Subject: Tagging gun for clothing shops

Hello,

We supply clothing shops and garment warehouses. Their staff fix price tags with plastic fasteners, and we want our own hand-held tagging gun for the job. We expect to sell 100,000 a year.

It has to take standard-gauge fasteners. These come in strips of 50, with T-bars 1.1 mm thick and 10 mm long at a 2 mm pitch, each joined to the runner by a thin neck. The needle must be standard gauge too: 2.0 mm outside diameter and 20 mm working length. One squeeze must place one fastener, never two.

Staff tag up to 1,000 garments a day, and a gun should last at least a year. Cutting a neck takes about 12 N at the T-bar. At that moment we don't want more than 40 N on the middle of the trigger. Someone will also squeeze it as hard as they can, so allow for 300 N with the trigger fully home. It will be dropped on hard floors from about 1.5 m.

The gun lives in an apron pocket. With its point covered it should stay within 170 x 170 x 25 mm and 110 g. The point must be covered between jobs, and whatever covers it mustn't get lost. Staff should be able to change a worn needle, or take out a part-used strip, without tools.

We'd like a factory cost of no more than €3. You would be designing for our own plastics moulding shop. Assembly is by hand at benches, so parts should go in from one side wherever possible. We have no metalworking, so metal parts are bought in or made outside; please keep them simple.

Could you let us have a proposal?

Regards,
Purchasing, shop supplies

The designer's answer:

**What one squeeze has to do**

The T-bar lies in line with the needle, half in its open rear end. Something must push it against a blade, drive it out through the needle and then get out of the next one's way. A rod tip that starts 23.5 mm behind the nose face clears the 10.6 mm long track. It must end in the needle's open point, 18.5 mm in front of the nose. That is a 42 mm stroke.

The loads are 12 N on the rod at the cut, 300 N on the trigger at its stop, drops, and some 300,000 shots a year.

**Decisions**

1. **Everything lies flat between two shells.** The pocket allows 25 mm of thickness. I put a 3 mm lever on the middle plane, links beside it, a 12 mm wide trigger round them and a 20 mm housing outside. Nearly every loose part then drops into one half, as the benches need. The shells are ABS, for its toughness in a drop, with 2 mm walls and mostly 1.2 mm ribs to hold the mass down.

2. **A lever doubles the hand's travel.** The trigger swings 20° about its top. Its coupling pin, 61.7 mm from the pivot, moves 21.5 mm.
   - Pushing the rod directly would need 42 mm there, or 39° of swing, which is too much for the fingers.
   - A rack and pinion with the same overall ratio of 1.95 would need 12 × 1.95 = 23 N at the coupling pin throughout.
   - With a slotted lever, the trigger's arm shrinks from 33.6 mm at rest to 16.9 mm at full squeeze. The cut comes early, where the pin needs only about 12 × 45/33.6 = 16 N. The price is a heavier pull later.

3. **The lever's pivot floats on two links.** About a fixed pivot, the lever's eye would rise as much as 6.5 mm during the stroke, while the rod must run straight. A slot in the slider would absorb that, but would make the slider taller and load its rails sideways. Links 19.1 mm long let the pivot move instead. They lie level after 4.1 mm of stroke, about where the neck is cut.

4. **The rod is steadied halfway.** It is 1.2 mm steel in a 1.4 mm needle bore. When it meets a T-bar, 39.3 mm of it stands free between the slider and a rib of the cover. Euler's formula, with one end fixed and one guided, gives about 280 N. Without that rib the free length is 48.5 mm and the figure 183 N. A 300 N grip on a jammed gun puts an estimated 215 N on the rod, so the rib stays.

5. **The lever also works the feed.** It swings between two studs of a sliding bar and moves the bar 4.6 mm, only near the ends of the stroke. Late in the squeeze the bar lifts a claw over the next neck, while a sprung pawl holds the strip. Late in the return it draws the claw down. A star wheel could index the strip too, but needs its own ratchet and would have to move aside for unloading.

6. **The feed pulls through a spring.** A rigid pull would need the claw's stop and the trigger's stop to coincide exactly. A small spring takes the bar's last 1.3 mm, so moulding scatter does not matter there. Its rate of 0.52 N/mm and 4.55 mm of compression give 2.4 N at rest.

7. **The needle is curled from strip.** A tube would need its slot, knife and point cut one by one. In 0.3 mm stainless strip they are laid out flat, which serves the €3 aim. An acetal base is moulded round the stem. A quarter turn of a lock pin frees it by hand.

8. **A button frees the strip.** It slides 2.2 mm on the far side, and its peg draws pawl and claw out of the track together.

9. **The guard and its tether are one LDPE moulding.** Ribs in its bore grip the needle, and a knob on the strap is trapped in the butt.

10. **The return spring sits in the trigger.** It is 38.3 mm long at rest and 22.1 mm squeezed, from 53 mm free. At 0.57 N/mm it pushes with 8.4 to 17.7 N. A guide keeps it straight, and a shoe seats it on the links.

**Making it**

- *Shells and trigger:* injection-moulded ABS, drafted along the pull. Side cores form the needle seat, the strip track and the trigger's hollow.
- *Drive lever:* moulded glass-filled nylon, for stiffness in a 3 mm plate.
- *Links, slider, feed bar, rocker, spring guide, release and lock parts:* moulded acetal, which slides well. The rocker's claw hangs on a moulded spring finger, which saves a spring.
- *Spring shoe:* moulded nylon, to run against acetal.
- *Push rod:* C45 wire, headed while soft, then hardened; the slider is moulded round its head.
- *Needle stem:* stamped, curled, hardened and ground.
- *Holding pawl:* stamped from stainless spring strip and tumbled.
- *Feed wire:* headed, with one bend.
- *Springs:* three, coiled outside from music wire and stress relieved.
- *Bought:* four pins and four 2.6 x 8 mm thread-forming screws. The screws cut out threaded inserts, again for cost.

**Putting it together**

1. Push the needle into the bare main half and fit the guard. Fit lock pin and lever, and heat-stake the pin before anything lies loose.
2. Lay the half in a nest with the tether's knob in the butt. Drop in the strip release, the pawl with its spring, the rocker, the feed bar, and the wire with its spring.
3. Grease the rails and lay in the slider with its rod.
4. On the bench, grease the lever's slot and pivots and press the links on the lever pin, one each side of the lever. Add spring guide, spring, shoe and link pin, then pin this group into the trigger.
5. Lay the drive in.
6. Close the cover, drive four screws and fire a test strip.

**Check against the brief**

| Target | Verdict |
|---|---|
| 100,000 a year | Served by moulding, stamping and drop-in assembly; output to be tested |
| 170 x 170 x 25 mm | Met: about 151 x 151 x 20 mm with guard and tether |
| 110 g | Met: about 90 g |
| Needle 2.0 mm, 20 mm out | Met |
| Standard strips, one fastener a squeeze | Open: the claw can rise past two pitches; its throw must be shortened, then tested |
| 40 N at the cut | To be tested; estimated at 26 N greased, 34 N dry |
| 300 N, trigger home | To be tested; a ribbed wall in each half takes the trigger's heel |
| Full grip on a jam | Missed: an estimated 215 N on the rod, where the acetal holds about 65 N |
| 1.5 m drop; a year at 1,000 a day | To be tested |
| Point covered, cover not lost | Met by the tethered guard; its grip to be tested |
| Needle and strip out without tools | Met by the lock lever and the button |
| €3 | Not costed; served by the curled needle, moulded spring finger and thread-forming screws |

Weak spots, all still open:

- If the resistance stays at 12 N after the cut, the pull rises to an estimated 52 N at three quarters of the stroke, above the 40 N wanted at the cut. The resistance must be measured on real fasteners, and you would need to tell us whether 40 N applies here too. If it does, and the measured resistance still takes the pull above it, the lever's ratio must change.
- With no play the claw rises 4.1 mm, just over two pitches. Play should leave about 3.3 mm, but a tight gun could feed two. The bar's 3.3 mm push on the rocker must be shortened until the rise stays under 4 mm with no play, yet still clears one neck with the most play.
- Unloading strains the claw's finger about 1.0%, and an estimated 1.26% in its root fillet. It also flexes at every shot as the tooth passes a neck. Its fatigue over a year's shots has to be worked out, and the finger made longer or thinner if it falls short.
- There is no overload relief. If a T-bar wedges in the needle, 215 N would bear on about 1 mm² where the base holds the stem, or some 220 MPa, and on 1.5 mm² at the lock, or some 145 MPa. Both would crush the acetal. A jam must be cleared, not forced. Someone will force one all the same, and the needle could then be driven out point first. The need to withstand a full grip on a jam is missed. Before any gun goes to the shops, the drive must be changed, and tested, so that a full grip on a jam cannot put more on the rod than the acetal holds. At a yield stress of some 65 MPa, 1 mm² holds about 65 N. Still to be worked out are where the drive gives way, how it resets, and a load for it that stays above the 12 N of the cut and safely below 65 N, although the lever's ratio changes through the stroke. The model still shows the drive without this change.

design.py (build123d, millimetres) builds the pieces and their assembly, and ends with product, the parts list, where each made piece names the folder of its shop programs. Its other words: bodies: what moves as one, the first standing still; joins: how the copies of a body hold; joints: a tree, each at 0 in the pose drawn; stops: copies that meet at the end of a range; loops: pins that close a linkage; followers: pushed along until they touch; springs: their two ends; order: each copy with the way it comes from, and how far; show: about six seconds of the product at work; along: threaded on before the wire is fixed; pushed: stays until it is moved on; bends: pressed aside as the other moves; in_place: wound, tied or threaded where it sits; limbs: a latch, tab or flap that bends as part of its piece; yearly: how many are made in a year; spec: the ratings, loads, sizes and flows of such a product. Part 1 of 2:

FILE: design.py
import cmath
import functools
import math

from build123d import *

# The gun's frame: x back along the needle from the nose, y up, z = 0 on the seam. Outlines are corners (x, y, radius).

# Housing
HALF, WALL, RIB, PLAY = 10, 2, 1.2, 0.2
DRAFT, RIB_DRAFT = 3, 0.6  # the sunken band's fine grain, etched in the mould, is drawn smooth
FRONT = [(0, 45), (0, -11, 25), (6, -25, 12), (13.5, -28.5, 6), (20, -24.5, 10), (47, -24.5, 16), (79.5, -106.5, 11), (72.5, -115, 3.5), (95, -140)]
TAIL = [(130, -140), (120, -30, 20), (123, -8, 10), (121, 1, 8), (121, 45)]
BACK = [(140, -6.5), (84, -25, 15), (113, -77, 100), (122.5, -103, 19), (98, -120, 60), (30, -133), (-20, -133), (-20, 55), (140, 55)]
NOSE_TOP = 18.5
TOP = [(150, -150), (150, -0.5), (120.3, -0.5), (118.5, 12.5), (77.5, 27.2, 180), (35, 24.6), (29, 21), (27.5, NOSE_TOP), (1, NOSE_TOP, 6.5), (-20, -150)]
FRONT_ROUND, BACK_ROUND = 2.2, 6.5
RIDGE = [(24.5, -0.2), (35, 3.8, 14), (135, 3.8), (135, 35), (24.5, 35)]
RIDGE_CENTRE, RIDGE_R, CROWN_R, CROWN_Z = (48, -180), 180, 85, 8.6  # the ridge is crowned both ways
SIDE_BAND, BAND_Z = [(15, -60), (65, -114.5), (87, -114.5, 9), (94.5, -102, 14), (61, -20, 8), (36.5, -20, 6), (15, -43)], 8.5
NOSE, NOSE_Z = [(-15, -1.5), (24, -1.5, 3), (24, 40), (-15, 40)], 2.7
FAR_NOSE_Z = 6.4
OPENING = [(28.5, -30), (66, -116.6), (75, -113.7), (80, -114.5), (86, -105), (50, -21.5), (28.5, -21.5)]  # for the trigger
PANEL_AT, PANEL, PANEL_DEPTH = (63.5, -7.7), (51, 8), 0.6
SCREWS, COUNTERBORE = [(19.5, -13), (41, 17.5), (114, -9.5), (102, -106.5)], 6
SCREW_D, SCREW_LENGTH, SCREW_CLEAR, SCREW_SEAT, POST_D, PILOT_D, SPIGOT, SOCKET_D = 2.6, 8, 3.3, 3, 5.4, 2, 1, 7
STOP_AT, STOP_D = (75.6, -115.3), 3
HEEL_STOP, HEEL_RIBS = (44, 70), (52, 61, 70)  # a wall along the squeezed trigger's heel, and its braces
LIP, LIP_H, LIP_SPAN = 0.9, 1, (85, 125, -102, -29)  # a tongue keeps the seam flush under the palm
ANCHOR = Location((99.2, -118.3), 24)  # the tether's knob is trapped in the butt

# Strip track, for standard fasteners: T-bars 1.1 x 10 at a pitch of 2
TRACK_X, RUNNER_SLOT, FILAMENT_SLOT, LEAD_IN = 15, 2, 0.8, 1.8
T_SLOT, T_GAP, RUNNER_Z, SEAT_Y = 10.6, 1.4, 4.4, -3.3
BLOCK_X, BLOCK_Z, EXIT, EXIT_Z, EXIT_FLOOR = 8.2, 3.6, (9.5, 18, -30, -22.5), 2.4, 6.8
RAMP = (-18, -25, -26)  # leads the runner and its neck stubs to the exit

# Standard-gauge needle: 2 mm, 20 mm working length, 4 mm base
NEEDLE_D, NEEDLE_WALL, NEEDLE_OUT, NEEDLE_IN, NEEDLE_WRAP = 2, 0.3, 20, 14.4, 290
POINT_ANGLE, KNIFE, KNIFE_Z, KNIFE_BEVEL, BASE_D, BASE_LENGTH = 15, 1, -0.65, 35, 4, 8
KEYS, KEY_W = (4.4, 6.4), 1  # notches in the stem's lips, which the base fills
BASE_KEY, NECK_WAY, KEYWAY_Z = 1.4, 1.2, 2.7  # the base's keyway runs on under the knife, so that a neck meets only steel
LOCK_AT, LOCK_D = (5.6, 3), 3.4
LOCK_TAIL, LOCK_HEAD, LOCK_STEP, LOCK_FLAT = 2.6, (3.6, 0.5), 2.2, 0.6
LOCK_ARM, LOCK_W, LOCK_T, LOCK_SPRING, LOCK_TAB = 11.5, 5.2, 2.4, 1.2, (2.2, 4.6, 5.5)
PIP_X, PIP_D, PIP_H, PIP_SLOPE = -0.65, 3.4, 0.75, 40

# Trigger
SWING, TRIGGER_HALF, TRIGGER_ROUND = 20, 6, 2.2
FINGER = [(18, -9.5), (37.3, -32, 14), (36.7, -78, 200), (41, -112.5, 11), (35.5, -119, 3), (35.5, -135), (150, -135), (150, 80)]
FOOT = [(26.3, -121.3), (52, -120.5, 100), (76.2, -112.8)]
HEEL = [(77.6, -115.8, 0.5), (80.5, -114.1, 0.5), (82, -93.5, 5), (52, -25, 12), (26.3, -12.3, 3.5)]
CUT_OUT_AT, CUT_OUT_D, CUT_OUT_ANGLE = (59, -53), 9.6, 35
COUPLING, COUPLING_D = (51, -75.5), 5
PIVOT, TRUNNION_D, TRIGGER_WALL, TRIGGER_ROOM, CORE_ANGLE = (30, -17.5), 5, 1.8, 4.5, 30
PAD_T, PAD_REACH, PAD_D = 1.6, 10, 11  # the walls thicken round the trunnions and the coupling pin, and over the stop lug

# Drive. The links lie level as the neck is cut; the lever's slot, its pivots and the rails are greased
STROKE, ROD_D, ROD_TIP, ROD_CHAMFER, ROD_HEAD, ROD_SEAT = 42, 1.2, 23.5, 0.25, (2.2, 0.8), 3.4
LEVER_PIN, LINK_PIN, SPRING_PIN, SLIDER_AT = (65, -45), (84, -47), (78, -95), (90, 0)
PIN_D, EYE_R, BOSS_R, LEVER_KNEE, LEVER_END, LEVER_T, LINK_T, LINK_W, HUB_D = 3, 4, 8.5, 14, 17, 3, 2.3, 5.4, 5.4
SLIDER_NOSE, SLIDER_TAIL, SLIDER_W, SLIDER_T, SLIDER_STUD, ROD_BACKING, END_ROOM = 12, 7, 8, 3.2, 4.6, 2, 0.8
SPRING_D, SPRING_WIRE, SPRING_COILS, SPRING_FREE = 8, 0.8, 19, 53
COLLAR, GUIDE_W, GUIDE_T, GUIDE_SLOT, SHOE, SHOE_T = 4.5, 5.6, 2.4, 18, 5.6, 2.3
RUN, PIN_RUN, PRESS = 0.15, 0.12, 0.02  # on a pin's diameter: plastic running, steel running, steel held
GATE_ROOM = 0.5  # for the stub that a gate leaves

# Feed. The bar pushes the rocker with its tongue, and pulls it by a sprung wire, which takes the overrun once the rocker is on its stop
FEED, OVERRUN, BAR_Y, BAR_W, BAR_T, STUD_D, FORK = 3.3, 1.3, -9, 6.8, 2.5, 3.6, 1.8
WIRE_D, WIRE_Z, WIRE_BEND, WIRE_LEG, WIRE_HEAD = 1, 0.5, 1.5, 2.9, (2, 0.8)
FEED_SPRING_D, FEED_SPRING_WIRE, FEED_SPRING_COILS, FEED_SPRING_FREE = 2, 0.25, 14, 11.4
ROCKER_X, ROCKER_POST, ROCKER_Z, ROCKER_T, ROCKER_EYE, CLAW_T = 26, 2.4, 2, 1.2, 4.4, 0.85
CLAW = [(-10.4, 1.8), (-11.7, 0.2), (-11.7, -0.1), (-10.4, 0.1), (-6.9, 0.1), (-6.6, -1.9, 0.3), (-5.5, -1.9, 0.4), (-5.5, 1.3, 0.6), (-9.55, 1.3, 0.4)]  # tooth, and hook, slanted to swing close past the release's peg
ROCKER = [(-9.3, 12.1, 1), (-5, 12.1, 1), (-2.9, 2.5, 3), (-2.9, -1, 3), (0.4, -7.5), (2.7, -7.5), (2.7, 1, 3), (-2.5, 13.7, 2.5), (-10.4, 13.7, 1.5)]  # the claw hangs on a spring finger
PAWL_TOOTH = [(-10.4, 2.7, 0.3), (-11.8, 0.35, 0.25), (-6.9, 0.35, 0.25), (-6.9, -2.7, 0.3)]
PAWL_W, PAWL_T, PAWL_Z, PAWL_SHOULDER, PAWL_TAIL, PAWL_TRAVEL = 5.4, 0.46, 2.7, 3.3, 0.8, 2.1
PAWL_WAIST, PAWL_SEAT_W, TAIL_NOTCH = 1.9, 2.4, (1, 1.6)  # the spring's seat passes between the keepers, the tail into a notch of the slider
PAWL_SPRING_D, PAWL_SPRING_WIRE, PAWL_SPRING_COILS, PAWL_SPRING_FREE = 2, 0.18, 7, 5.8

# Strip release: a button on the far side, whose peg draws pawl and claw out of the track
RELEASE, PEG, BUTTON_X, BUTTON_W, BUTTON_Z = 2.2, (-8.7, -7, -2.4, -0.2), (-7.9, -4.5), 3.2, 9.2
KEEPER_Y, KEEPER_T, KEEPER_ROOM = 2, 1.1, 0.3  # two ribs of the cover hold its prongs down, so that it cannot cock

# Guard: its sections (x, width, height), the tether's centre line, and its dip (x, z, radius) under the trigger's toe
CAP = [(-0.1, 6.2, 6), (-13, 5.8, 5.2), (-23, 4.8, 4), (-28.5, 3.6, 3)]
TETHER = [(-2.8, -2), (-2.2, -11), (4.7, -28.6), (17, -47), (24.5, -65), (27.8, -87), (29.3, -108), (34, -120), (48, -123.7), (62, -124.3), (79, -124.8), (90, -123), (100, -120)]
TETHER_T, TETHER_H = 1.6, 3.4
GUARD_BORE, GUARD_MOUTH, GUARD_GRIP, GUARD_RIB, GUARD_RIB_ANGLE = (3.2, 2.6), 11, 0.15, 0.4, 35
DIP = [(-50, 0), (4, 0, 10), (29, -8, 8), (45, -8, 20), (90, 0, 20), (130, 0)]


def heading(a, b):
    return math.degrees(math.atan2(b[1] - a[1], b[0] - a[0]))


def turned(p, about, angle):
    c = complex(*about) + (complex(*p) - complex(*about)) * cmath.rect(1, math.radians(angle))
    return c.real, c.imag


def on_lever(p, slider, angle):
    """A place in the gun, as seen from the lever's eye with its arm along x."""
    x, y = turned(p, slider, -angle)
    return x - slider[0], y - slider[1]


# The linkage at both ends of the stroke gives the lever's slot and the places of the feed studs.
ARM, LINK, SPRING_SPAN = math.dist(LEVER_PIN, SLIDER_AT), math.dist(LEVER_PIN, LINK_PIN), math.dist(SPRING_PIN, LINK_PIN)
SLIDER_END = (SLIDER_AT[0] - STROKE, 0)
REACH = math.dist(SLIDER_END, LINK_PIN)
ARM_REST = heading(SLIDER_AT, LEVER_PIN)
ARM_END = heading(SLIDER_END, LINK_PIN) - math.degrees(math.acos((ARM**2 + REACH**2 - LINK**2) / (2 * ARM * REACH)))
SLOT = [on_lever(COUPLING, SLIDER_AT, ARM_REST), on_lever(turned(COUPLING, PIVOT, SWING), SLIDER_END, ARM_END)]
FLANK = math.asin((BOSS_R - EYE_R) / ARM)
STUDS = [x + BAR_Y / math.tan(a) - side * (EYE_R + STUD_D / 2 + RUN / 2) / math.sin(a)
         for x, a, side in ((SLIDER_END[0] + FEED + OVERRUN, math.radians(ARM_END) - FLANK, -1), (SLIDER_AT[0], math.radians(ARM_REST) + FLANK, 1))]
CHANNEL = (SLIDER_END[0] - SLIDER_NOSE - END_ROOM, SLIDER_AT[0] + SLIDER_TAIL + GATE_ROOM)
RAIL_Z, LOCK_END = LEVER_T / 2 + PLAY, -BLOCK_Z - 0.1 - LOCK_T
WIRE_X, FEED_Z = ROCKER_X + FEED / 2, ROCKER_Z + 0.15
WIRE_SPAN = round(STUDS[0] - STUD_D / 2 - OVERRUN - 0.5 - WIRE_X, 1)
FEED_STOP = (WIRE_X + ROCKER_EYE / 2, WIRE_X + ROCKER_EYE / 2 + RIB)  # one rib stops the rocker at rest and the bar at full squeeze
BAR_NOSE = FEED_STOP[1] + FEED + OVERRUN + RUN
FEED_SPRING_X = (BAR_NOSE + FORK, WIRE_X + WIRE_SPAN - WIRE_HEAD[1])
ROD_LENGTH = SLIDER_AT[0] - SLIDER_NOSE + ROD_SEAT - ROD_TIP
SPRING_FITTED = SPRING_SPAN - COLLAR - SHOE
PAWL_SPRING_FITTED = CHANNEL[0] - RIB - ROCKER_X - PAWL_SHOULDER
KEEPER_X = (ROCKER_X + PAWL_WAIST + PAWL_TRAVEL + KEEPER_ROOM, CHANNEL[0] - RIB - GATE_ROOM)
PRONG_END, RELEASE_TOP = KEEPER_X[1] - RELEASE - ROCKER_X, -PAWL_Z - 0.1
SLOT_X, T_SLOT_X = [(TRACK_X - w / 2, TRACK_X + w / 2) for w in (RUNNER_SLOT, T_SLOT)]
CUT = Mode.SUBTRACT


def outline(corners):
    """A face bounded by straight lines and corner radii."""
    with BuildSketch() as sketch:
        with BuildLine():
            FilletPolyline([c[:2] for c in corners], radius=[c[2] if len(c) > 2 else 0 for c in corners], close=True)
        make_face()
    return sketch.face() if sketch.face().normal_at().Z > 0 else -sketch.face()


def oblong(x0, x1, y0, y1):
    return outline([(x0, y0), (x1, y0), (x1, y1), (x0, y1)])


def disc(at, d):
    return Pos(*at) * Face(Wire.make_circle(d / 2))


def bar(a, b, width, end_width=None):
    """A face with round ends about a and b."""
    length, r0, r1 = math.dist(a, b), width / 2, (end_width or width) / 2
    flank = 90 + math.degrees(math.asin((r1 - r0) / length))
    p, q = turned((r0, 0), (0, 0), flank), turned((length + r1, 0), (length, 0), flank)
    with BuildSketch() as sketch:
        with BuildLine():
            Line(q, p)
            ThreePointArc(p, (-r0, 0), (p[0], -p[1]))
            Line((p[0], -p[1]), (q[0], -q[1]))
            ThreePointArc((q[0], -q[1]), (length + r1, 0), q)
        make_face()
    return Location(a, heading(a, b)) * sketch.face()


def grown(face, by):
    return Face(face.outer_wire().offset_2d(by, kind=Kind.INTERSECTION)) if by else face


def pad(face, z0, z1, spread=0, mode=Mode.ADD):
    """Extrudes the face from z0 to z1; its sides spread by that many degrees on the way."""
    solid = Solid.extrude(Pos(0, 0, z0) * face, (0, 0, z1 - z0))
    if spread:
        solid = solid.draft(solid.faces() - solid.faces().filter_by(Plane.XY), Plane((0, 0, z0), z_dir=(0, 0, z1 - z0)), -spread)
    add(solid, mode=mode)


def along_needle(d, x0, x1):
    return Solid.make_cylinder(d / 2, x1 - x0, Plane.YZ.offset(x0))


def slab(corners, height, radius=0, inset=0, draft=DRAFT):
    """A drafted plate with a rounded top edge, or the room that a wall of inset leaves in it."""
    with BuildPart() as plate:
        pad(grown(outline(corners), -inset), 0, height - inset, -draft)
        if radius > inset + 0.5:
            fillet(plate.edges().group_by(Axis.Z)[-1], radius - inset)
    return plate.part


@functools.cache
def form(inset, nose_z):
    """The outside of a housing half, or with inset the room inside it."""
    with BuildPart() as above_ridge:
        pad(grown(outline(RIDGE), 0.5 * inset), 4 - inset, HALF + 1, 42)
        with Locations((*RIDGE_CENTRE, CROWN_Z - CROWN_R)):
            Torus(RIDGE_R, CROWN_R - inset, rotation=(0, 0, -90), mode=CUT)
    with BuildPart() as body:
        add(slab(FRONT + TAIL, HALF, FRONT_ROUND, inset))
        add(slab(BACK, HALF, BACK_ROUND, inset), mode=Mode.INTERSECT)
        add(slab(TOP, HALF + 1, 0, inset), mode=Mode.INTERSECT)
        add(above_ridge, mode=CUT)
        pad(grown(outline(SIDE_BAND), 0.3 * inset), BAND_Z - inset, HALF + 1, 55, CUT)
        pad(grown(outline(NOSE), 0.5 * inset), nose_z - inset, HALF + 1, 36, CUT)
        if inset:
            pad(outline(OPENING), 0, BAND_Z - inset, -1)
        else:
            pad(Pos(*PANEL_AT) * bar((PANEL[1] / 2 - PANEL[0] / 2, 0), (PANEL[0] / 2 - PANEL[1] / 2, 0), PANEL[1]), HALF - PANEL_DEPTH, HALF + 1, 40, CUT)
    return body.part


def far(shape):
    return shape.mirror(Plane.XY)


def seam(x0, x1, y0, y1):
    """That part of the housing's outline."""
    return (form(0, NOSE_Z).faces().sort_by(Axis.Z)[0] & oblong(x0, x1, y0, y1)).faces()[0]


def shared_bosses(side):
    """Left standing in the room of both halves: the trigger's socket, the link pin's with its brace, and the trigger's stops."""
    brace, top = Location(LINK_PIN, heading(PIVOT, LINK_PIN) + 90) * oblong(0, 16, -RIB / 2, RIB / 2), RAIL_Z + LINK_T + PLAY
    low, high = [turned(p[:2], PIVOT, SWING) for p in HEEL[2:4]]
    heel = Location(high, heading(high, low)) * Pos(0, -0.06)  # less the trigger's draft
    stop = [oblong(*HEEL_STOP, 0, RIB), *[oblong(s - RIB, s, 0, 12) for s in HEEL_RIBS]]
    for face, z in ((disc(PIVOT, TRUNNION_D + 3), TRIGGER_HALF + PLAY), (disc(LINK_PIN, SOCKET_D), top), (brace, top + 0.3), (disc(STOP_AT, STOP_D), 0),
                    *[(heel * face, top + 0.3) for face in stop]):
        pad(face, side * z, side * HALF, RIB_DRAFT, CUT)


def lip(width, inner, beyond=0):
    """A strip along the inside of the grip's back wall."""
    x0, x1, y0, y1 = LIP_SPAN
    return ((grown(outline(BACK), width - WALL) - grown(outline(BACK), -WALL - inner)) & oblong(x0, x1, y0 - beyond, y1 + beyond)).faces()[0]


def shared_holes(side):
    for at, d in ((PIVOT, TRUNNION_D + PLAY), (LINK_PIN, PIN_D + PIN_RUN)):
        pad(disc(at, d), 0, side * (HALF - WALL + PLAY), 0, CUT)
    pad(ANCHOR * oblong(-TETHER_T / 2 - 0.15, TETHER_T / 2 + 0.15, -1, WALL + 0.5), 0, side * (TETHER_H / 2 + 0.15), 0, CUT)


def strip_track(top=25):
    """The slot for the T-bars; it widens upward."""
    with BuildPart() as track:
        pad(oblong(*T_SLOT_X, -T_GAP / 2, T_GAP / 2), -T_GAP / 2, top, RIB_DRAFT)
    return track.part.rotate(Axis.X, -90)


def needle_seat():
    with BuildPart() as seat:
        for d, w, end in ((BASE_D, BASE_KEY + PLAY, BASE_LENGTH), (NEEDLE_D, NECK_WAY, NEEDLE_IN + 0.2)):
            add(along_needle(d + 0.1, -20, end))
            pad(oblong(-20, end, -w / 2, w / 2), 0, -KEYWAY_Z)
    return seat.part


@functools.cache
def main_outside():
    with BuildPart() as block:  # stands above the seam, in front of the filament's slots
        pad(seam(-5, SLOT_X[0], FILAMENT_SLOT / 2, 25), 0, BLOCK_Z, -DRAFT)
        top = block.edges().group_by(Axis.Z)[-1]
        fillet([e for e in top if e.center().Y > 1 and e.center().X < SLOT_X[0] - 1], 0.8)
        pad(oblong(BLOCK_X, 20, -5, 25), NOSE_Z, HALF, 15, CUT)
        pad(Location((SLOT_X[0], NOSE_TOP), 45) * oblong(-LEAD_IN, 5, -5, 5), 0, HALF, DRAFT, CUT)
    with BuildPart() as outside:
        add([far(form(0, FAR_NOSE_Z)), block.part])
        # The lock lever's quadrant, whose walls are its stops, and two corings; the first takes its pip
        x, y = LOCK_AT[0] + LOCK_W / 2 + 0.1, LOCK_AT[1] - LOCK_W / 2 - 0.1
        pad(outline([(-5, y), (x, y, LOCK_W / 2), (x, 25), (-5, 25)]), -BLOCK_Z, -HALF, RIB_DRAFT, CUT)
        pad(bar((5.4, 8.6), (5.4, LOCK_AT[1] + LOCK_ARM), 4), BLOCK_Z - WALL, -HALF, 1, CUT)
        pad(bar((11.2, 3), (11.2, 15), 2.4), -T_GAP / 2 - WALL, -HALF, 1, CUT)
    return outside.part

def make_main_half():
    rails = (SLIDER_W / 2 + PLAY, -SLIDER_W / 2 - PLAY - RIB, BAR_Y - BAR_W / 2 - PLAY - RIB)
    ribs = [(oblong(-5, SLOT_X[0], SEAT_Y, 25), 0),  # needle seat
            (oblong(SLOT_X[0] - RIB, SLOT_X[0], -21, 0), FEED_Z),  # the runner's walls
            (oblong(SLOT_X[1], SLOT_X[1] + RIB, -21, 25), FEED_Z),
            *[(oblong(SLOT_X[1], CHANNEL[0], y, y + RIB), FEED_Z) for y in ((PAWL_W + PLAY) / 2, -(PAWL_W + PLAY) / 2 - RIB)],  # guides of pawl and release
            (disc((ROCKER_X, 0), ROCKER_POST), T_GAP / 2),
            (oblong(*FEED_STOP, BAR_Y - 2, BAR_Y + 2), RAIL_Z + PLAY),
            *[(oblong(x, x + RIB, y, rails[0] + RIB), T_GAP / 2) for x, y in ((CHANNEL[0] - RIB, rails[1]), (CHANNEL[1], rails[2]))],  # channels of slider and feed bar
            *[(oblong(CHANNEL[0] - 0.5, CHANNEL[1] + 0.5, y, y + RIB), RAIL_Z) for y in rails],
            *[(oblong(*CHANNEL, y - RIB / 2, y + RIB / 2), RAIL_Z + SLIDER_T + 0.1) for y in (SLIDER_W / 4, -SLIDER_W / 4)],
            (oblong(FEED_STOP[1], CHANNEL[1], BAR_Y - RIB / 2, BAR_Y + RIB / 2), RAIL_Z + BAR_T + 0.1),
            *[(disc(at, POST_D), 0) for at in SCREWS]]
    with BuildPart() as room:
        add(far(form(WALL, FAR_NOSE_Z)))
        shared_bosses(-1)
        for face, top in ribs:
            pad(face, -top, -HALF, RIB_DRAFT, CUT)
    with BuildPart() as half:
        add(main_outside())
        add([room.part, strip_track(), needle_seat()], mode=CUT)
        shared_holes(-1)
        pad(lip(LIP, 0), 0, LIP_H)
        for at in SCREWS:
            pad(disc(at, POST_D), 0, SPIGOT)
            pad(disc(at, PILOT_D + 0.1), SPIGOT, SCREW_SEAT - SCREW_LENGTH - (0.6 if at[1] > 0 else 2.5), -RIB_DRAFT, CUT)
        pad(oblong(*SLOT_X, NOSE_TOP - 4, 25), 0, -RUNNER_Z + 0.1, -RIB_DRAFT, CUT)  # the runner's way in and out
        pad(oblong(*EXIT), 0, -EXIT_FLOOR, -DRAFT, CUT)
        for x0, x1, w in ((SLOT_X[1] - 1, SLOT_X[1] + 2, PAWL_W + PLAY), (CHANNEL[0] - 2, CHANNEL[0] + 1, PAWL_TAIL + PLAY)):
            pad(oblong(x0, x1, -w / 2, w / 2), 0, -PAWL_Z - 0.05, 0, CUT)  # notches for the pawl
        pad(Pos(ROCKER_X, 0) * oblong(BUTTON_X[0], BUTTON_X[1] + RELEASE, -BUTTON_W / 2 - PLAY, BUTTON_W / 2 + PLAY), -RUNNER_Z + 1, -HALF, 0, CUT)
        pad(disc(LOCK_AT, LOCK_D + RUN), -LOCK_STEP, HALF, 0, CUT)
        pad(disc(LOCK_AT, LOCK_TAIL + RUN), 0, -HALF, 0, CUT)
    return half.part

@functools.cache
def cover_outside():
    with BuildPart() as outside:
        add(form(0, NOSE_Z))
        pad(outline([(-5, -FILAMENT_SLOT / 2), (SLOT_X[1], -FILAMENT_SLOT / 2), (SLOT_X[1], NOSE_TOP - LEAD_IN), (SLOT_X[1] + 4, NOSE_TOP + 2), (-5, NOSE_TOP + 2)]), 0, HALF, DRAFT, CUT)
        for at in SCREWS:
            pad(disc(at, COUNTERBORE - 0.2), SCREW_SEAT, HALF + 1, 1, CUT)
    return outside.part


def make_cover_half():
    steady = oblong(CHANNEL[0] - RIB, CHANNEL[0], -3, 3)  # steadies the rod against buckling in a jam
    keepers = [(y - KEEPER_T / 2, y + KEEPER_T / 2) for y in (KEEPER_Y, -KEEPER_Y)]
    ribs = [steady, *[oblong(KEEPER_X[0], CHANNEL[0] - RIB / 2, *y) for y in keepers]]
    with BuildPart() as room:
        add(form(WALL, NOSE_Z))
        shared_bosses(1)
        for face in (oblong(-5, SLOT_X[1], SEAT_Y, 25), oblong(TRACK_X - RIB / 2, TRACK_X + RIB / 2, EXIT[2], RAMP[0])):
            pad(face, 0, HALF, RIB_DRAFT, CUT)
        # These hold down slider, lever, feed bar and wire
        for x0, x1, y, z in ((*CHANNEL, 0, RAIL_Z), (FEED_STOP[0], CHANNEL[1], BAR_Y, RAIL_Z), (WIRE_X - FEED, FEED_STOP[1] - 0.3, BAR_Y, WIRE_Z + WIRE_D / 2 + RUN)):
            pad(oblong(x0, x1, y - RIB / 2, y + RIB / 2), z, HALF, RIB_DRAFT, CUT)
        for at in SCREWS:
            pad(disc(at, COUNTERBORE + 2 * RIB), 0, HALF, RIB_DRAFT, CUT)
        for face in ribs:
            pad(face, 0, HALF, RIB_DRAFT, CUT)
    with BuildPart() as half:
        add(cover_outside())
        add([room.part, strip_track(), needle_seat()], mode=CUT)
        shared_holes(1)
        pad(lip(LIP + 0.1, 0.5, 0.5), 0, LIP_H + PLAY, 0, CUT)
        # The spigot in the nose places the cover and the one in the butt, in a slot, aligns it
        nose, *free, butt = SCREWS
        slot = Location(butt, heading(nose, butt)) * bar((-0.4, 0), (0.4, 0), POST_D + PLAY)
        for recess in (disc(nose, POST_D + PLAY), slot, *[disc(at, POST_D + 1) for at in free]):
            pad(recess, 0, SPIGOT, 0, CUT)
        for at in SCREWS:
            pad(disc(at, SCREW_CLEAR), 0, HALF, 0, CUT)
        # Floor and back wall of the strip track, with the rod's guide; they keep the rocker down
        y, back = T_GAP / 2 + RIB, T_SLOT_X[1]
        pad(outline([(SLOT_X[1] + 0.3, -y), (ROCKER_X, -y), (ROCKER_X, y), (back + RIB, y), (back + RIB, NOSE_TOP - 2.4), (back, NOSE_TOP - 2.4), (back, -T_GAP / 2), (SLOT_X[1] + 0.3, -T_GAP / 2)]),
            ROCKER_T - ROCKER_Z + PLAY, NOSE_Z - 0.4)
        for face in ribs:
            pad(face, 0, PLAY - T_GAP / 2)
        for y in keepers:
            pad(oblong(*KEEPER_X, *y), 0, RELEASE_TOP + PLAY)
        pad(oblong(back - 1, CHANNEL[0] + 1, -T_GAP / 2, T_GAP / 2), -1, T_GAP / 2, 0, CUT)
        tongue = seam(EXIT[0] + 0.3, EXIT[1] - 0.3, *EXIT[2:])  # narrows the runner's way out
        pad((tongue - form(WALL, NOSE_Z)).faces()[0], 0, -EXIT_Z, -DRAFT)
        with BuildSketch(Plane.YZ.offset(TRACK_X)):
            Polygon((RAMP[0], 0), (RAMP[2], 0), (RAMP[2], -EXIT_Z), (RAMP[1], -EXIT_Z), align=None)
        extrude(amount=RIB / 2, both=True)
    return half.part


def trigger_core(inset):
    """Open to the rear and drafted along CORE_ANGLE."""
    with BuildPart() as core:
        with BuildSketch(Plane(Location(SPRING_PIN, CORE_ANGLE) * Plane.XZ.location)):
            Polygon(*[(u, side * (TRIGGER_ROOM - inset + u * math.tan(math.radians(RIB_DRAFT)))) for u, side in ((-70, -1), (150, -1), (150, 1), (-70, 1))], align=None)
        extrude(amount=150, both=True)
        for corners in (FINGER, FOOT + [(150, -88), (150, 80), (0, 80), (0, FOOT[0][1] - 1)]):
            pad(grown(outline(corners), -TRIGGER_WALL), -HALF, HALF, 0, Mode.INTERSECT)
    return core.part


def trigger_room():
    with BuildPart() as room:
        add(trigger_core(0))
        pad(Location(PIVOT, CORE_ANGLE + 1) * oblong(-50, 200, -PAD_REACH, 150), -HALF, HALF, 0, CUT)
        pad(Location(STOP_AT, CORE_ANGLE - 1) * oblong(-50, 200, -150, PAD_REACH), -HALF, HALF, 0, CUT)
        pad(Location(COUPLING, CORE_ANGLE) * bar((-30, 0), (0, 0), PAD_D + 2, PAD_D), -HALF, HALF, 0, CUT)
        add(trigger_core(PAD_T))
    return room.part


def make_trigger():
    with BuildPart() as trigger:
        add(slab(FINGER, TRIGGER_HALF, TRIGGER_ROUND, draft=1))
        add(slab(FOOT + HEEL, TRIGGER_HALF + 1, draft=1), mode=Mode.INTERSECT)
        pad(disc(PIVOT, TRUNNION_D), TRIGGER_ROOM, HALF - WALL)
        pad(bar(CUT_OUT_AT, turned((CUT_OUT_AT[0] + 20, CUT_OUT_AT[1]), CUT_OUT_AT, CUT_OUT_ANGLE), CUT_OUT_D), 0, HALF, 0, CUT)
        pad(disc(turned(LINK_PIN, PIVOT, -SWING), SOCKET_D + 0.6), 0, HALF, 0, CUT)  # clears the link pin's sockets
        for at, d in ((COUPLING, COUPLING_D - PRESS), (SPRING_PIN, PIN_D + PLAY)):
            pad(disc(at, d), 0, HALF, 0, CUT)
        mirror(about=Plane.XY)
        add(trigger_room(), mode=CUT)
    return trigger.part


def make_drive_lever():
    with BuildPart() as lever:
        with BuildSketch():
            add([bar((0, 0), (ARM, 0), 2 * EYE_R, 2 * BOSS_R), bar((ARM, 0), SLOT[0], 2 * BOSS_R, LEVER_END)])
            add([bar((ARM, 0), SLOT[1], 2 * BOSS_R, LEVER_KNEE), bar(SLOT[1], SLOT[0], LEVER_KNEE, LEVER_END)])
            with Locations(Location([(a + b) / 2 for a, b in zip(*SLOT)], heading(*SLOT))):
                SlotCenterToCenter(math.dist(*SLOT) + 2.5, COUPLING_D + PIN_RUN, mode=CUT)
            Circle((SLIDER_STUD + RUN) / 2, mode=CUT)
            with Locations((ARM, 0)):
                Circle((HUB_D + RUN) / 2, mode=CUT)
        extrude(amount=LEVER_T / 2, both=True)
    return lever.part


def make_link():
    """The hubs of the two links meet inside the lever, and set the gap for it."""
    with BuildPart() as link:
        with BuildSketch(Plane.XY.offset(RAIL_Z)):
            Rectangle(LINK, LINK_W, align=(Align.MIN, Align.CENTER))
            with Locations((0, 0), (LINK, 0)):
                Circle(EYE_R)
        extrude(amount=LINK_T)
        pad(disc((0, 0), HUB_D), 0, RAIL_Z)
        for x, d in ((0, PIN_D - PRESS), (LINK, PIN_D + PIN_RUN)):
            pad(disc((x, 0), d), 0, HALF, 0, CUT)
    return link.part


def make_spring_guide():
    with BuildPart() as guide:
        with BuildSketch():
            add(bar((0, 0), (SPRING_SPAN + 1.5, 0), GUIDE_W))
            add(bar((SPRING_SPAN - GUIDE_SLOT, 0), (SPRING_SPAN + 0.5, 0), PIN_D + RUN), mode=CUT)
        extrude(amount=GUIDE_T / 2, both=True)
        for side in (1, -1):
            pad(disc((0, 0), GUIDE_W + 0.2), 0, side * (TRIGGER_ROOM - 0.3), -RIB_DRAFT)
        add(along_needle(SPRING_D, COLLAR - 1.8, COLLAR))
        Hole((PIN_D - PRESS) / 2)
    return guide.part


def make_spring_shoe():
    """Slides on the guide and rocks on the links' eyes. Its origin is the link pin."""
    with BuildPart() as shoe:
        pad(oblong(-SHOE, SHOE_T - SHOE, -SPRING_D / 2 - PLAY, SPRING_D / 2 + PLAY), -SPRING_D / 2, SPRING_D / 2)
        Box(3 * SHOE, GUIDE_W + PLAY, GUIDE_T + PLAY, mode=CUT)
        Hole(EYE_R)
    return shoe.part


def make_spring(outer, wire, length):
    with BuildPart() as spring:  # the coils are drawn as a sleeve
        with BuildSketch():
            Circle(outer / 2)
            Circle(outer / 2 - wire, mode=CUT)
        extrude(amount=length)
    return spring.part


def make_return_spring():
    return make_spring(SPRING_D, SPRING_WIRE, SPRING_FITTED)


def make_pawl_spring():
    return make_spring(PAWL_SPRING_D, PAWL_SPRING_WIRE, PAWL_SPRING_FITTED)


def make_feed_spring():
    return make_spring(FEED_SPRING_D, FEED_SPRING_WIRE, FEED_SPRING_X[1] - FEED_SPRING_X[0])


def make_push_rod():
    """Its origin is the slider's."""
    end = ROD_SEAT - SLIDER_NOSE
    with BuildPart() as rod:
        add([along_needle(ROD_D, end - ROD_LENGTH, end), along_needle(ROD_HEAD[0], end - ROD_HEAD[1], end)])
        chamfer(rod.edges().sort_by(Axis.X)[0], ROD_CHAMFER)  # leads the tip into the needle
    return rod.part


def make_slider():
    with BuildPart() as slider:
        pad(outline([(x, y * SLIDER_W / 2, 1) for x, y in ((-SLIDER_NOSE, -1), (SLIDER_TAIL, -1), (SLIDER_TAIL, 1), (-SLIDER_NOSE, 1))]), -RAIL_Z - SLIDER_T, -RAIL_Z)
        pad(oblong(-SLIDER_NOSE, TAIL_NOTCH[0] - SLIDER_NOSE, -TAIL_NOTCH[1] / 2, TAIL_NOTCH[1] / 2), -HALF, -RAIL_Z, 0, CUT)
        pad(disc((0, 0), SLIDER_STUD), -RAIL_Z, LEVER_T / 2)
        chamfer(slider.edges().sort_by(Axis.Z)[-1], 0.4)
        pad(oblong(-SLIDER_NOSE, ROD_SEAT + ROD_BACKING - SLIDER_NOSE, -1.9, 1.9), -RAIL_Z, LEVER_T / 2)
        add(make_push_rod(), mode=CUT)
    return slider.part


def make_feed_bar():
    """Its origin is its nose."""
    with BuildPart() as feed_bar:
        tail = CHANNEL[1] - GATE_ROOM - BAR_NOSE
        pad(outline([(x, y * BAR_W / 2, 1) for x, y in ((0, -1), (tail, -1), (tail, 1), (0, 1))]), -RAIL_Z - BAR_T, -RAIL_Z)
        for x in STUDS:
            pad(disc((x - BAR_NOSE, 0), STUD_D), -RAIL_Z, LEVER_T / 2)
        gap = (WIRE_D + RUN) / 2
        pad(oblong(0, FORK, -gap - RIB, gap + RIB), -RAIL_Z, LEVER_T / 2)  # a fork carries the wire and seats its spring
        pad(oblong(FEED_STOP[0] + OVERRUN - BAR_NOSE, 0, -gap - RIB, gap + RIB), -RAIL_Z, RIB - RAIL_Z)  # tongue
        pad(oblong(0, FORK, -gap, gap), WIRE_Z - gap, HALF, 0, CUT)
    return feed_bar.part


def make_feed_wire():
    low = -WIRE_BEND - WIRE_LEG
    with BuildPart() as wire:
        with BuildLine(Plane.XZ):
            FilletPolyline((0, low), (0, 0), (WIRE_SPAN, 0), radius=WIRE_BEND)
        with BuildSketch(Plane.XY.offset(low)):
            Circle(WIRE_D / 2)
        sweep()
        add(along_needle(WIRE_HEAD[0], WIRE_SPAN - WIRE_HEAD[1], WIRE_SPAN))
    return wire.part


def make_feed_rocker():
    eye = (WIRE_X - ROCKER_X, BAR_Y)
    with BuildPart() as rocker:
        pad(outline(CLAW + ROCKER), 0, ROCKER_T)
        pad(oblong(-12, NEEDLE_IN + 0.4 - ROCKER_X, -1, 2), CLAW_T, ROCKER_T, 0, CUT)  # the tooth's tip passes under the knife
        pad(disc(eye, ROCKER_EYE), ROCKER_T - 2.6, ROCKER_T)
        Hole((ROCKER_POST + RUN) / 2)
        pad(Pos(*eye) * bar((-PLAY, 0), (-3, 0), WIRE_D + 2 * PLAY, 2), -HALF, HALF, 0, CUT)  # the wire's leg is drawn into this notch
    return rocker.part


def make_strip_release():
    """Lies under the pawl, astride the rocker's post, which is its origin."""
    w, gap = PAWL_W / 2 - 0.1, ROCKER_POST / 2 + PLAY
    with BuildPart() as release:
        pad(oblong(PEG[0], PRONG_END, -w, w), -RUNNER_Z, RELEASE_TOP)
        pad(bar((-RELEASE, 0), (PRONG_END + 1, 0), 2 * gap), -RUNNER_Z, RELEASE_TOP, 0, CUT)
        pad(oblong(*PEG), RELEASE_TOP, ROCKER_T - ROCKER_Z)
        pad(outline([(x, y * BUTTON_W / 2, 0.8) for x, y in zip(BUTTON_X + BUTTON_X[::-1], (-1, -1, 1, 1))]), -RUNNER_Z, -BUTTON_Z, -RIB_DRAFT)
    return release.part


def pawl_corners():
    side = [(CHANNEL[0] - RIB / 2 - ROCKER_X, PAWL_TAIL / 2, 0.25), (PAWL_SHOULDER, PAWL_TAIL / 2, 0.25),
            (PAWL_SHOULDER, PAWL_SEAT_W / 2, 0.25), (PAWL_WAIST, PAWL_SEAT_W / 2, 0.3), (PAWL_WAIST, PAWL_W / 2, 0.3)]
    return side + PAWL_TOOTH + [(x, -y, r) for x, y, r in side[::-1]]


WINDOW = ((-PAWL_TRAVEL + 0.1, 0), (-0.1, 0), ROCKER_POST + PLAY)


def make_holding_pawl():
    with BuildPart() as pawl:
        with BuildSketch():
            add(outline(pawl_corners()))
            add(bar(*WINDOW), mode=CUT)
        extrude(amount=PAWL_T)
    return pawl.part


def needle_slot(x0, x1):
    """The filament's way along the needle: a wedge, open upward."""
    with BuildPart() as slot:
        with BuildSketch(Plane.YZ.offset(x0)):
            Polygon((0, 0), *[turned((0, 5), (0, 0), side * (180 - NEEDLE_WRAP / 2)) for side in (-1, 1)], align=None)
        extrude(amount=x1 - x0)
    return slot.part


def key_notches():
    return [Solid.extrude(oblong(x, x + KEY_W, -BASE_D, BASE_D), (0, 0, BASE_D)) for x in KEYS]


def make_needle_stem():
    r = NEEDLE_D / 2
    with BuildPart() as stem:
        add(along_needle(NEEDLE_D, -NEEDLE_OUT, NEEDLE_IN))
        add([along_needle(NEEDLE_D - 2 * NEEDLE_WALL, -NEEDLE_OUT, NEEDLE_IN), needle_slot(-NEEDLE_OUT, NEEDLE_IN), *key_notches()], mode=CUT)
        split(bisect_by=Plane((-NEEDLE_OUT, 0, -r)).rotated((0, -POINT_ANGLE, 0)), keep=Keep.BOTTOM)
        pad(oblong(T_SLOT_X[0], 20, 0, 2), -0.6, 2, 0, CUT)  # the T-bar drops in here
        notch = Location((NEEDLE_IN - KNIFE / 2, 0), -45) * oblong(0, 2, 0, 2)  # the knife, bevelled from below
        pad(notch, KNIFE_Z, 0, 0, CUT)
        pad(notch, KNIFE_Z, -NEEDLE_D, 90 - KNIFE_BEVEL, CUT)
    return stem.part

def make_needle_base():
    with BuildPart() as base:
        add(along_needle(BASE_D, 0, BASE_LENGTH))
        add(along_needle(NEEDLE_D, 0, BASE_LENGTH) - key_notches(), mode=CUT)
        add([along_needle(NEEDLE_D - 2 * NEEDLE_WALL, 0, BASE_LENGTH), needle_slot(0, BASE_LENGTH)], mode=CUT)
        pad(oblong(0, BASE_LENGTH, -BASE_KEY / 2, BASE_KEY / 2), 0.5 - BASE_D / 2, PLAY - KEYWAY_Z)  # the needle goes in one way only
        pad(disc(LOCK_AT, LOCK_D + 0.1), -BASE_D, BASE_D, 0, CUT)
        split(bisect_by=Plane.ZX.offset(GATE_ROOM - BASE_D / 2))  # a flat for the gate
    return base.part


def lock_pin(end):
    """As moulded, with its tail down to end."""
    with BuildPart() as pin:
        pad(disc((0, 0), LOCK_D), -LOCK_STEP + 0.05, BLOCK_Z)
        pad(disc((0, 0), LOCK_TAIL), end, 0)
        pad(oblong(-5, -LOCK_FLAT, -5, 5), end, BASE_D / 2 + PLAY, 0, CUT)  # the flat frees the needle and keys the lever
    return pin.part


def make_lock_pin():
    with BuildPart() as pin:
        add(lock_pin(LOCK_END))
        pad(disc((0, 0), LOCK_HEAD[0]), LOCK_END, LOCK_END - LOCK_HEAD[1])  # heat-staked over the lever
    return pin.part


def make_lock_lever():
    """Its face toward the nose lies on z = 0."""
    thick, long, high = LOCK_TAB
    with BuildPart() as lever:
        pad(bar((0, 0), (0, LOCK_ARM), LOCK_W), 0, -LOCK_SPRING)  # springs aside as the pip climbs out of its detent
        pad(disc((0, 0), LOCK_W), 0, -LOCK_T)
        pad(Pos(0, LOCK_ARM) * bar((0, (thick - long) / 2), (0, (long - thick) / 2), thick), -LOCK_SPRING, -high, -1)  # thumb tab
        pad(disc((PIP_X, LOCK_ARM), PIP_D), 0, PIP_H, PIP_SLOPE - 90)
        pad((disc((0, 0), LOCK_TAIL + 0.1) & oblong(-LOCK_FLAT - 0.05, 5, -5, 5)).faces()[0], 0, -LOCK_T, 0, CUT)
    return lever.part


def dip_line():
    return FilletPolyline([c[:2] for c in DIP], radius=[c[2] for c in DIP[1:-1]])


def guard_bore(end=1):
    """It clears the point; four ribs rise from its mouth, centre the needle and grip its shank."""
    mouth, bottom, seat, tip = GUARD_BORE[0] / 2, GUARD_BORE[1] / 2, (NEEDLE_D - GUARD_GRIP) / 2, -NEEDLE_OUT - 0.7
    with BuildPart() as bore:
        with BuildSketch():
            Polygon((tip, 0), (end, 0), (end, mouth), (0, mouth), (tip, bottom), align=None)
        revolve(axis=Axis.X)
        for side in (1, -1):
            with Locations(Location((tip / 2 - 1, 0, 0), (side * GUARD_RIB_ANGLE, 0, 0))):
                Box(-tip, 2 * GUARD_BORE[0], GUARD_RIB, mode=CUT)
        with BuildSketch():
            Polygon((tip, 0), (-0.5, 0), (-0.5, mouth - 0.03), (-GUARD_MOUTH, seat), (tip, seat), align=None)
        revolve(axis=Axis.X)
    return bore.part

def make_guard():
    with BuildPart() as tether:
        with BuildSketch():
            with BuildLine():
                Spline(TETHER)
            trace(line_width=TETHER_T)
            add([disc(TETHER[-1], 2.6), ANCHOR * oblong(-TETHER_T / 2, TETHER_T / 2, -2, WALL + 1), ANCHOR * bar((-1.5, WALL + 1.6), (1.5, WALL + 1.6), 2)])
        extrude(amount=2 * HALF, both=True)
        with BuildSketch(Plane.XZ):
            with BuildLine():
                dip_line()
            trace(line_width=TETHER_H)
        extrude(amount=150, both=True, mode=Mode.INTERSECT)
    with BuildPart() as guard:
        for x, w, h in CAP:
            with BuildSketch(Plane.YZ.offset(x)):
                RectangleRounded(w, h, 0.8)
        loft()
        fillet(guard.edges().group_by(Axis.X)[0], 0.7)
        add(tether)
        add(guard_bore(), mode=CUT)
    return guard.part


def make_pin(d, length):
    with BuildPart() as pin:  # grooves and knurls are left off
        Cylinder(d / 2, length, align=(Align.CENTER, Align.CENTER, Align.MIN))
        chamfer(pin.edges().filter_by(GeomType.CIRCLE), 0.3)
    return pin.part


def make_screw():
    with BuildPart() as screw:  # thread-forming, pan head with a cross recess
        with BuildSketch(Plane.XZ):
            Polygon((0, -SCREW_LENGTH), (0.25, -SCREW_LENGTH), (SCREW_D / 2, 2.1 - SCREW_LENGTH), (SCREW_D / 2, 0), (2.45, 0), (2.45, 1.25), (1.65, 2.15), (0, 2.15), align=None)
        revolve(axis=Axis.Z)
        for a, b in ((1.4, 0.3), (0.3, 1.4)):
            pad(oblong(-a, a, -b, b), 1, 3, 0, CUT)
    return screw.part


def at(p=(0, 0), z=0, angle=0):
    """A place in the gun, which lies on its main half."""
    return Location((*p, z + HALF), angle)


def spot(p, z=0):
    return [*p, z + HALF]


SPRING_ANGLE, PAWL_AXIS = heading(SPRING_PIN, LINK_PIN), PAWL_T / 2 - PAWL_Z
SPRING_ENDS = [turned((SPRING_PIN[0] + s, SPRING_PIN[1]), SPRING_PIN, SPRING_ANGLE) for s in (COLLAR, COLLAR + SPRING_FITTED)]

if __name__ == "__main__":
    link, screw = make_link(), make_screw()
    assembly = Compound(children=[
        at() * make_main_half(),  # Main half-1
        at() * make_cover_half(),  # Cover half-1
        *[at(p, SCREW_SEAT) * screw for p in SCREWS],  # Screw
        at() * make_trigger(),  # Trigger-1
        at(COUPLING, -TRIGGER_HALF) * make_pin(COUPLING_D, 12),  # Coupling pin-1
        at(SPRING_PIN, -TRIGGER_HALF) * make_pin(PIN_D, 12),  # Guide pin-1
        at(LEVER_PIN, -4) * make_pin(PIN_D, 8),  # Lever pin-1
        at(LINK_PIN, -8) * make_pin(PIN_D, 16),  # Link pin-1
        at(SLIDER_AT, 0, ARM_REST) * make_drive_lever(),  # Drive lever-1
        *[at(LEVER_PIN, 0, heading(LEVER_PIN, LINK_PIN)) * Rot(a, 0, 0) * link for a in (180, 0)],  # Link
        at(SPRING_PIN, 0, SPRING_ANGLE) * make_spring_guide(),  # Spring guide-1
        at(SPRING_ENDS[0], 0, SPRING_ANGLE) * Rot(0, 90, 0) * make_return_spring(),  # Return spring-1
        at(LINK_PIN, 0, SPRING_ANGLE) * make_spring_shoe(),  # Spring shoe-1
        at(SLIDER_AT) * make_slider(),  # Slider-1
        at(SLIDER_AT) * make_push_rod(),  # Push rod-1
        at((BAR_NOSE, BAR_Y)) * make_feed_bar(),  # Feed bar-1
        at((WIRE_X, BAR_Y), WIRE_Z) * make_feed_wire(),  # Feed wire-1
        at((FEED_SPRING_X[0], BAR_Y), WIRE_Z) * Rot(0, 90, 0) * make_feed_spring(),  # Feed spring-1
        at((ROCKER_X, 0), -ROCKER_Z) * make_feed_rocker(),  # Feed rocker-1
        at((ROCKER_X, 0), -PAWL_Z) * make_holding_pawl(),  # Holding pawl-1
        at((ROCKER_X + PAWL_SHOULDER, 0), PAWL_AXIS) * Rot(0, 90, 0) * make_pawl_spring(),  # Pawl spring-1
        at((ROCKER_X, 0)) * make_strip_release(),  # Strip release-1
        at() * make_needle_stem(),  # Needle stem-1
        at() * make_needle_base(),  # Needle base-1
        at(LOCK_AT) * make_lock_pin(),  # Lock pin-1
        at(LOCK_AT, LOCK_END + LOCK_T) * make_lock_lever(),  # Lock lever-1
        at() * make_guard(),  # Guard-1
    ])


def made(folder, material, finish, **more):
    return {"folder": folder, "material": material, "finish": finish, **more}


def steel_pin(kind, d, length):
    return {"bought": f"{kind} {d} x {length}", "material": "free-cutting steel 11SMnPb30", "finish": "zinc steel"}


def joint(name, kind, on, moves, p, axis, **more):
    return {"name": name, "type": kind, "on": on, "moves": moves, "at": spot(p), "axis": axis, **more}


def put(*copies, way=(0, 0, 1), travel=25):
    return {"put": list(copies), "from": list(way), "travel": travel}


GREEN, BLUE, BLACK, WHITE, POM = "#8f937f plastic", "#6d93c8 plastic", "black plastic", "white plastic", "acetal (POM)"
X, Z, ALONG_SPRING = [1, 0, 0], [0, 0, 1], [*turned((1, 0), (0, 0), SPRING_ANGLE), 0]
product = {
    "name": "Tagging gun",
    "yearly": 100000,
    "pieces": {
        "Main half": made("main_half", "ABS", GREEN),
        "Cover half": made("cover_half", "ABS", GREEN),
        "Trigger": made("trigger", "ABS", BLUE),
        "Drive lever": made("drive_lever", "PA6-GF30", BLACK),
        "Link": made("link", POM, BLACK),
        "Spring guide": made("spring_guide", POM, WHITE),
        "Return spring": made("return_spring", "spring steel", "steel"),
        "Spring shoe": made("spring_shoe", "PA6", BLACK),
        "Slider": made("slider", POM, WHITE),
        "Push rod": made("push_rod", "steel C45", "steel"),
        "Feed bar": made("feed_bar", POM, WHITE),
        "Feed wire": made("feed_wire", "stainless steel 304", "stainless steel"),
        "Feed spring": made("feed_spring", "spring steel", "steel"),
        "Feed rocker": made("feed_rocker", POM, BLACK),
        "Holding pawl": made("holding_pawl", "stainless spring steel 301", "stainless steel"),
        "Pawl spring": made("pawl_spring", "spring steel", "steel"),
        "Strip release": made("strip_release", POM, BLACK),
        "Needle stem": made("needle_stem", "stainless steel 420", "stainless steel"),
        "Needle base": made("needle_base", POM, WHITE),
        "Lock pin": made("lock_pin", POM, BLACK, set=True),
        "Lock lever": made("lock_lever", POM, BLACK),
        "Guard": made("guard", "LDPE", BLUE, flexible=True),
        "Screw": {"bought": f"TAPPING {SCREW_D}x{SCREW_LENGTH}", "finish": "blackened steel"},
        "Coupling pin": steel_pin("pin for plastics, both ends straight-knurled to 5.1,", COUPLING_D, 12),
        "Guide pin": steel_pin("centre-grooved pin ISO 8742", PIN_D, 12),
        "Lever pin": steel_pin("full-length grooved pin ISO 8740", PIN_D, 8),
        "Link pin": {"bought": f"ISO2338 {PIN_D}x16"},
    },
    "bodies": {
        "housing": ["Main half-1", "Cover half-1", "Link pin-1"],
        "trigger": ["Trigger-1", "Coupling pin-1"],
        "links": ["Link-1", "Link-2", "Lever pin-1"],
        "lever": ["Drive lever-1"],
        "slider": ["Slider-1", "Push rod-1"],
        "guide": ["Spring guide-1", "Guide pin-1"],
        "shoe": ["Spring shoe-1"],
        "feed bar": ["Feed bar-1"],
        "wire": ["Feed wire-1", "Feed spring-1"],
        "rocker": ["Feed rocker-1"],
        "pawl": ["Holding pawl-1"],
        "release": ["Strip release-1"],
        "lock": ["Lock pin-1", "Lock lever-1"],
        "needle": ["Needle stem-1", "Needle base-1"],
    },
    # The pressed pins hold by their knurls and ridges. The plain link pin is shut in by its sockets.
    "joins": [["Coupling pin-1", "Trigger-1", "press"], ["Guide pin-1", "Spring guide-1", "press"],
              ["Lever pin-1", "Link-1", "press"], ["Lever pin-1", "Link-2", "press"],
              ["Slider-1", "Push rod-1", "overmould"], ["Needle base-1", "Needle stem-1", "overmould"],
              ["Lock pin-1", "Lock lever-1", "stake"]],
    "joints": [
        joint("squeeze", "hinge", "housing", "trigger", PIVOT, Z, range=[0, SWING]),
        joint("links", "hinge", "housing", "links", LINK_PIN, Z),
        joint("lever", "hinge", "links", "lever", LEVER_PIN, Z),
        joint("rod", "slide", "housing", "slider", SLIDER_AT, [-1, 0, 0]),
        joint("guide", "hinge", "trigger", "guide", SPRING_PIN, Z),
        joint("shoe", "slide", "guide", "shoe", SPRING_ENDS[1], ALONG_SPRING, range=[-GUIDE_SLOT, 0]),
        joint("feed bar", "slide", "housing", "feed bar", (STUDS[0], BAR_Y), [-1, 0, 0]),
        joint("wire", "slide", "housing", "wire", (WIRE_X, BAR_Y), [-1, 0, 0], range=[0, FEED + RUN]),
        joint("rocker", "hinge", "housing", "rocker", (ROCKER_X, 0), Z, range=[-22, 0]),
        joint("pawl", "slide", "housing", "pawl", (ROCKER_X, 0), X, range=[0, PAWL_TRAVEL]),
        joint("release", "slide", "housing", "release", (ROCKER_X, 0), X, range=[0, RELEASE]),
        joint("lock", "hinge", "housing", "lock", LOCK_AT, Z, range=[0, 90], holds_by=["Lock lever-1", "Main half-1"]),
        joint("needle", "slide", "housing", "needle", (0, 0), [-1, 0, 0], range=[0, 16], comes_out=True, after={"lock": 90, "guard": 25}),
    ],
    "loops": [
        {"between": ["lever", "slider"], "at": spot(SLIDER_AT), "axis": Z},
        {"between": ["lever", "trigger"], "type": "slot", "at": spot(COUPLING), "axis": Z, "along": [*turned((1, 0), (0, 0), ARM_REST + heading(*SLOT)), 0]},
        {"between": ["guide", "housing"], "type": "slot", "at": spot(LINK_PIN), "axis": Z, "along": ALONG_SPRING},
    ],
    "limbs": [{"name": "guard", "of": "Guard-1", "box": [[-40, -112, -12], [40, 10, 12]], "at": spot((29.5, -110), -8), "axis": Z, "range": [0, 25]},
              {"name": "claw", "of": "Feed rocker-1", "box": [[-12, -2.5, -1], [-5.3, 11.1, 2]], "at": spot((ROCKER_X - 9.9, 11.1), ROCKER_T / 2 - ROCKER_Z), "axis": Z, "range": [0, 10.5]},
              {"name": "lock arm", "of": "Lock lever-1", "box": [[-3, 2.7, -6], [3, 15, 1]], "at": spot((LOCK_AT[0], LOCK_AT[1] + 2.7), LOCK_END + LOCK_T - LOCK_SPRING / 2), "axis": [-1, 0, 0], "range": [0, 4.5]}],
    "bends": [["Guard-1", "Needle stem-1"]],
    "followers": [{"joint": "feed bar", "between": ["Feed bar-1", "Drive lever-1"], "pushed": True},
                  {"joint": "rocker", "between": ["Feed rocker-1", "Feed bar-1"], "toward": 1},
                  {"joint": "wire", "between": ["Feed wire-1", "Feed rocker-1"], "toward": -1},
                  {"joint": "shoe", "between": ["Spring shoe-1", "Link-1"], "toward": 1},
                  {"joint": "pawl", "between": ["Holding pawl-1", "Strip release-1"], "toward": -1},
                  {"joint": "claw", "between": ["claw", "Strip release-1"], "toward": -1},
                  {"joint": "lock arm", "between": ["lock arm", "Main half-1"], "toward": -1}],
    "stops": [{"joint": "squeeze", "at": a, "between": ["Trigger-1", "Main half-1"]} for a in (0, SWING)]
    + [{"joint": "pawl", "at": a, "between": ["Holding pawl-1", "Main half-1"]} for a in (0, PAWL_TRAVEL)]
    + [{"joint": "rocker", "at": 0, "between": ["Feed rocker-1", "Main half-1"]}]
    + [{"joint": "release", "at": a, "between": ["Strip release-1", "Main half-1"]} for a in (0, RELEASE)]
    + [{"joint": "lock", "at": a, "between": ["Lock lever-1", "Main half-1"]} for a in (0, 90)],
    "springs": [
        {"copy": "Return spring-1", "from": ["guide", spot(SPRING_ENDS[0])], "to": ["shoe", spot(SPRING_ENDS[1])]},
        {"copy": "Feed spring-1", "from": ["feed bar", spot((FEED_SPRING_X[0], BAR_Y), WIRE_Z)], "to": ["wire", spot((FEED_SPRING_X[1], BAR_Y), WIRE_Z)]},
        {"copy": "Pawl spring-1", "from": ["pawl", spot((ROCKER_X + PAWL_SHOULDER, 0), PAWL_AXIS)], "to": ["housing", spot((CHANNEL[0] - RIB, 0), PAWL_AXIS)]},
    ],
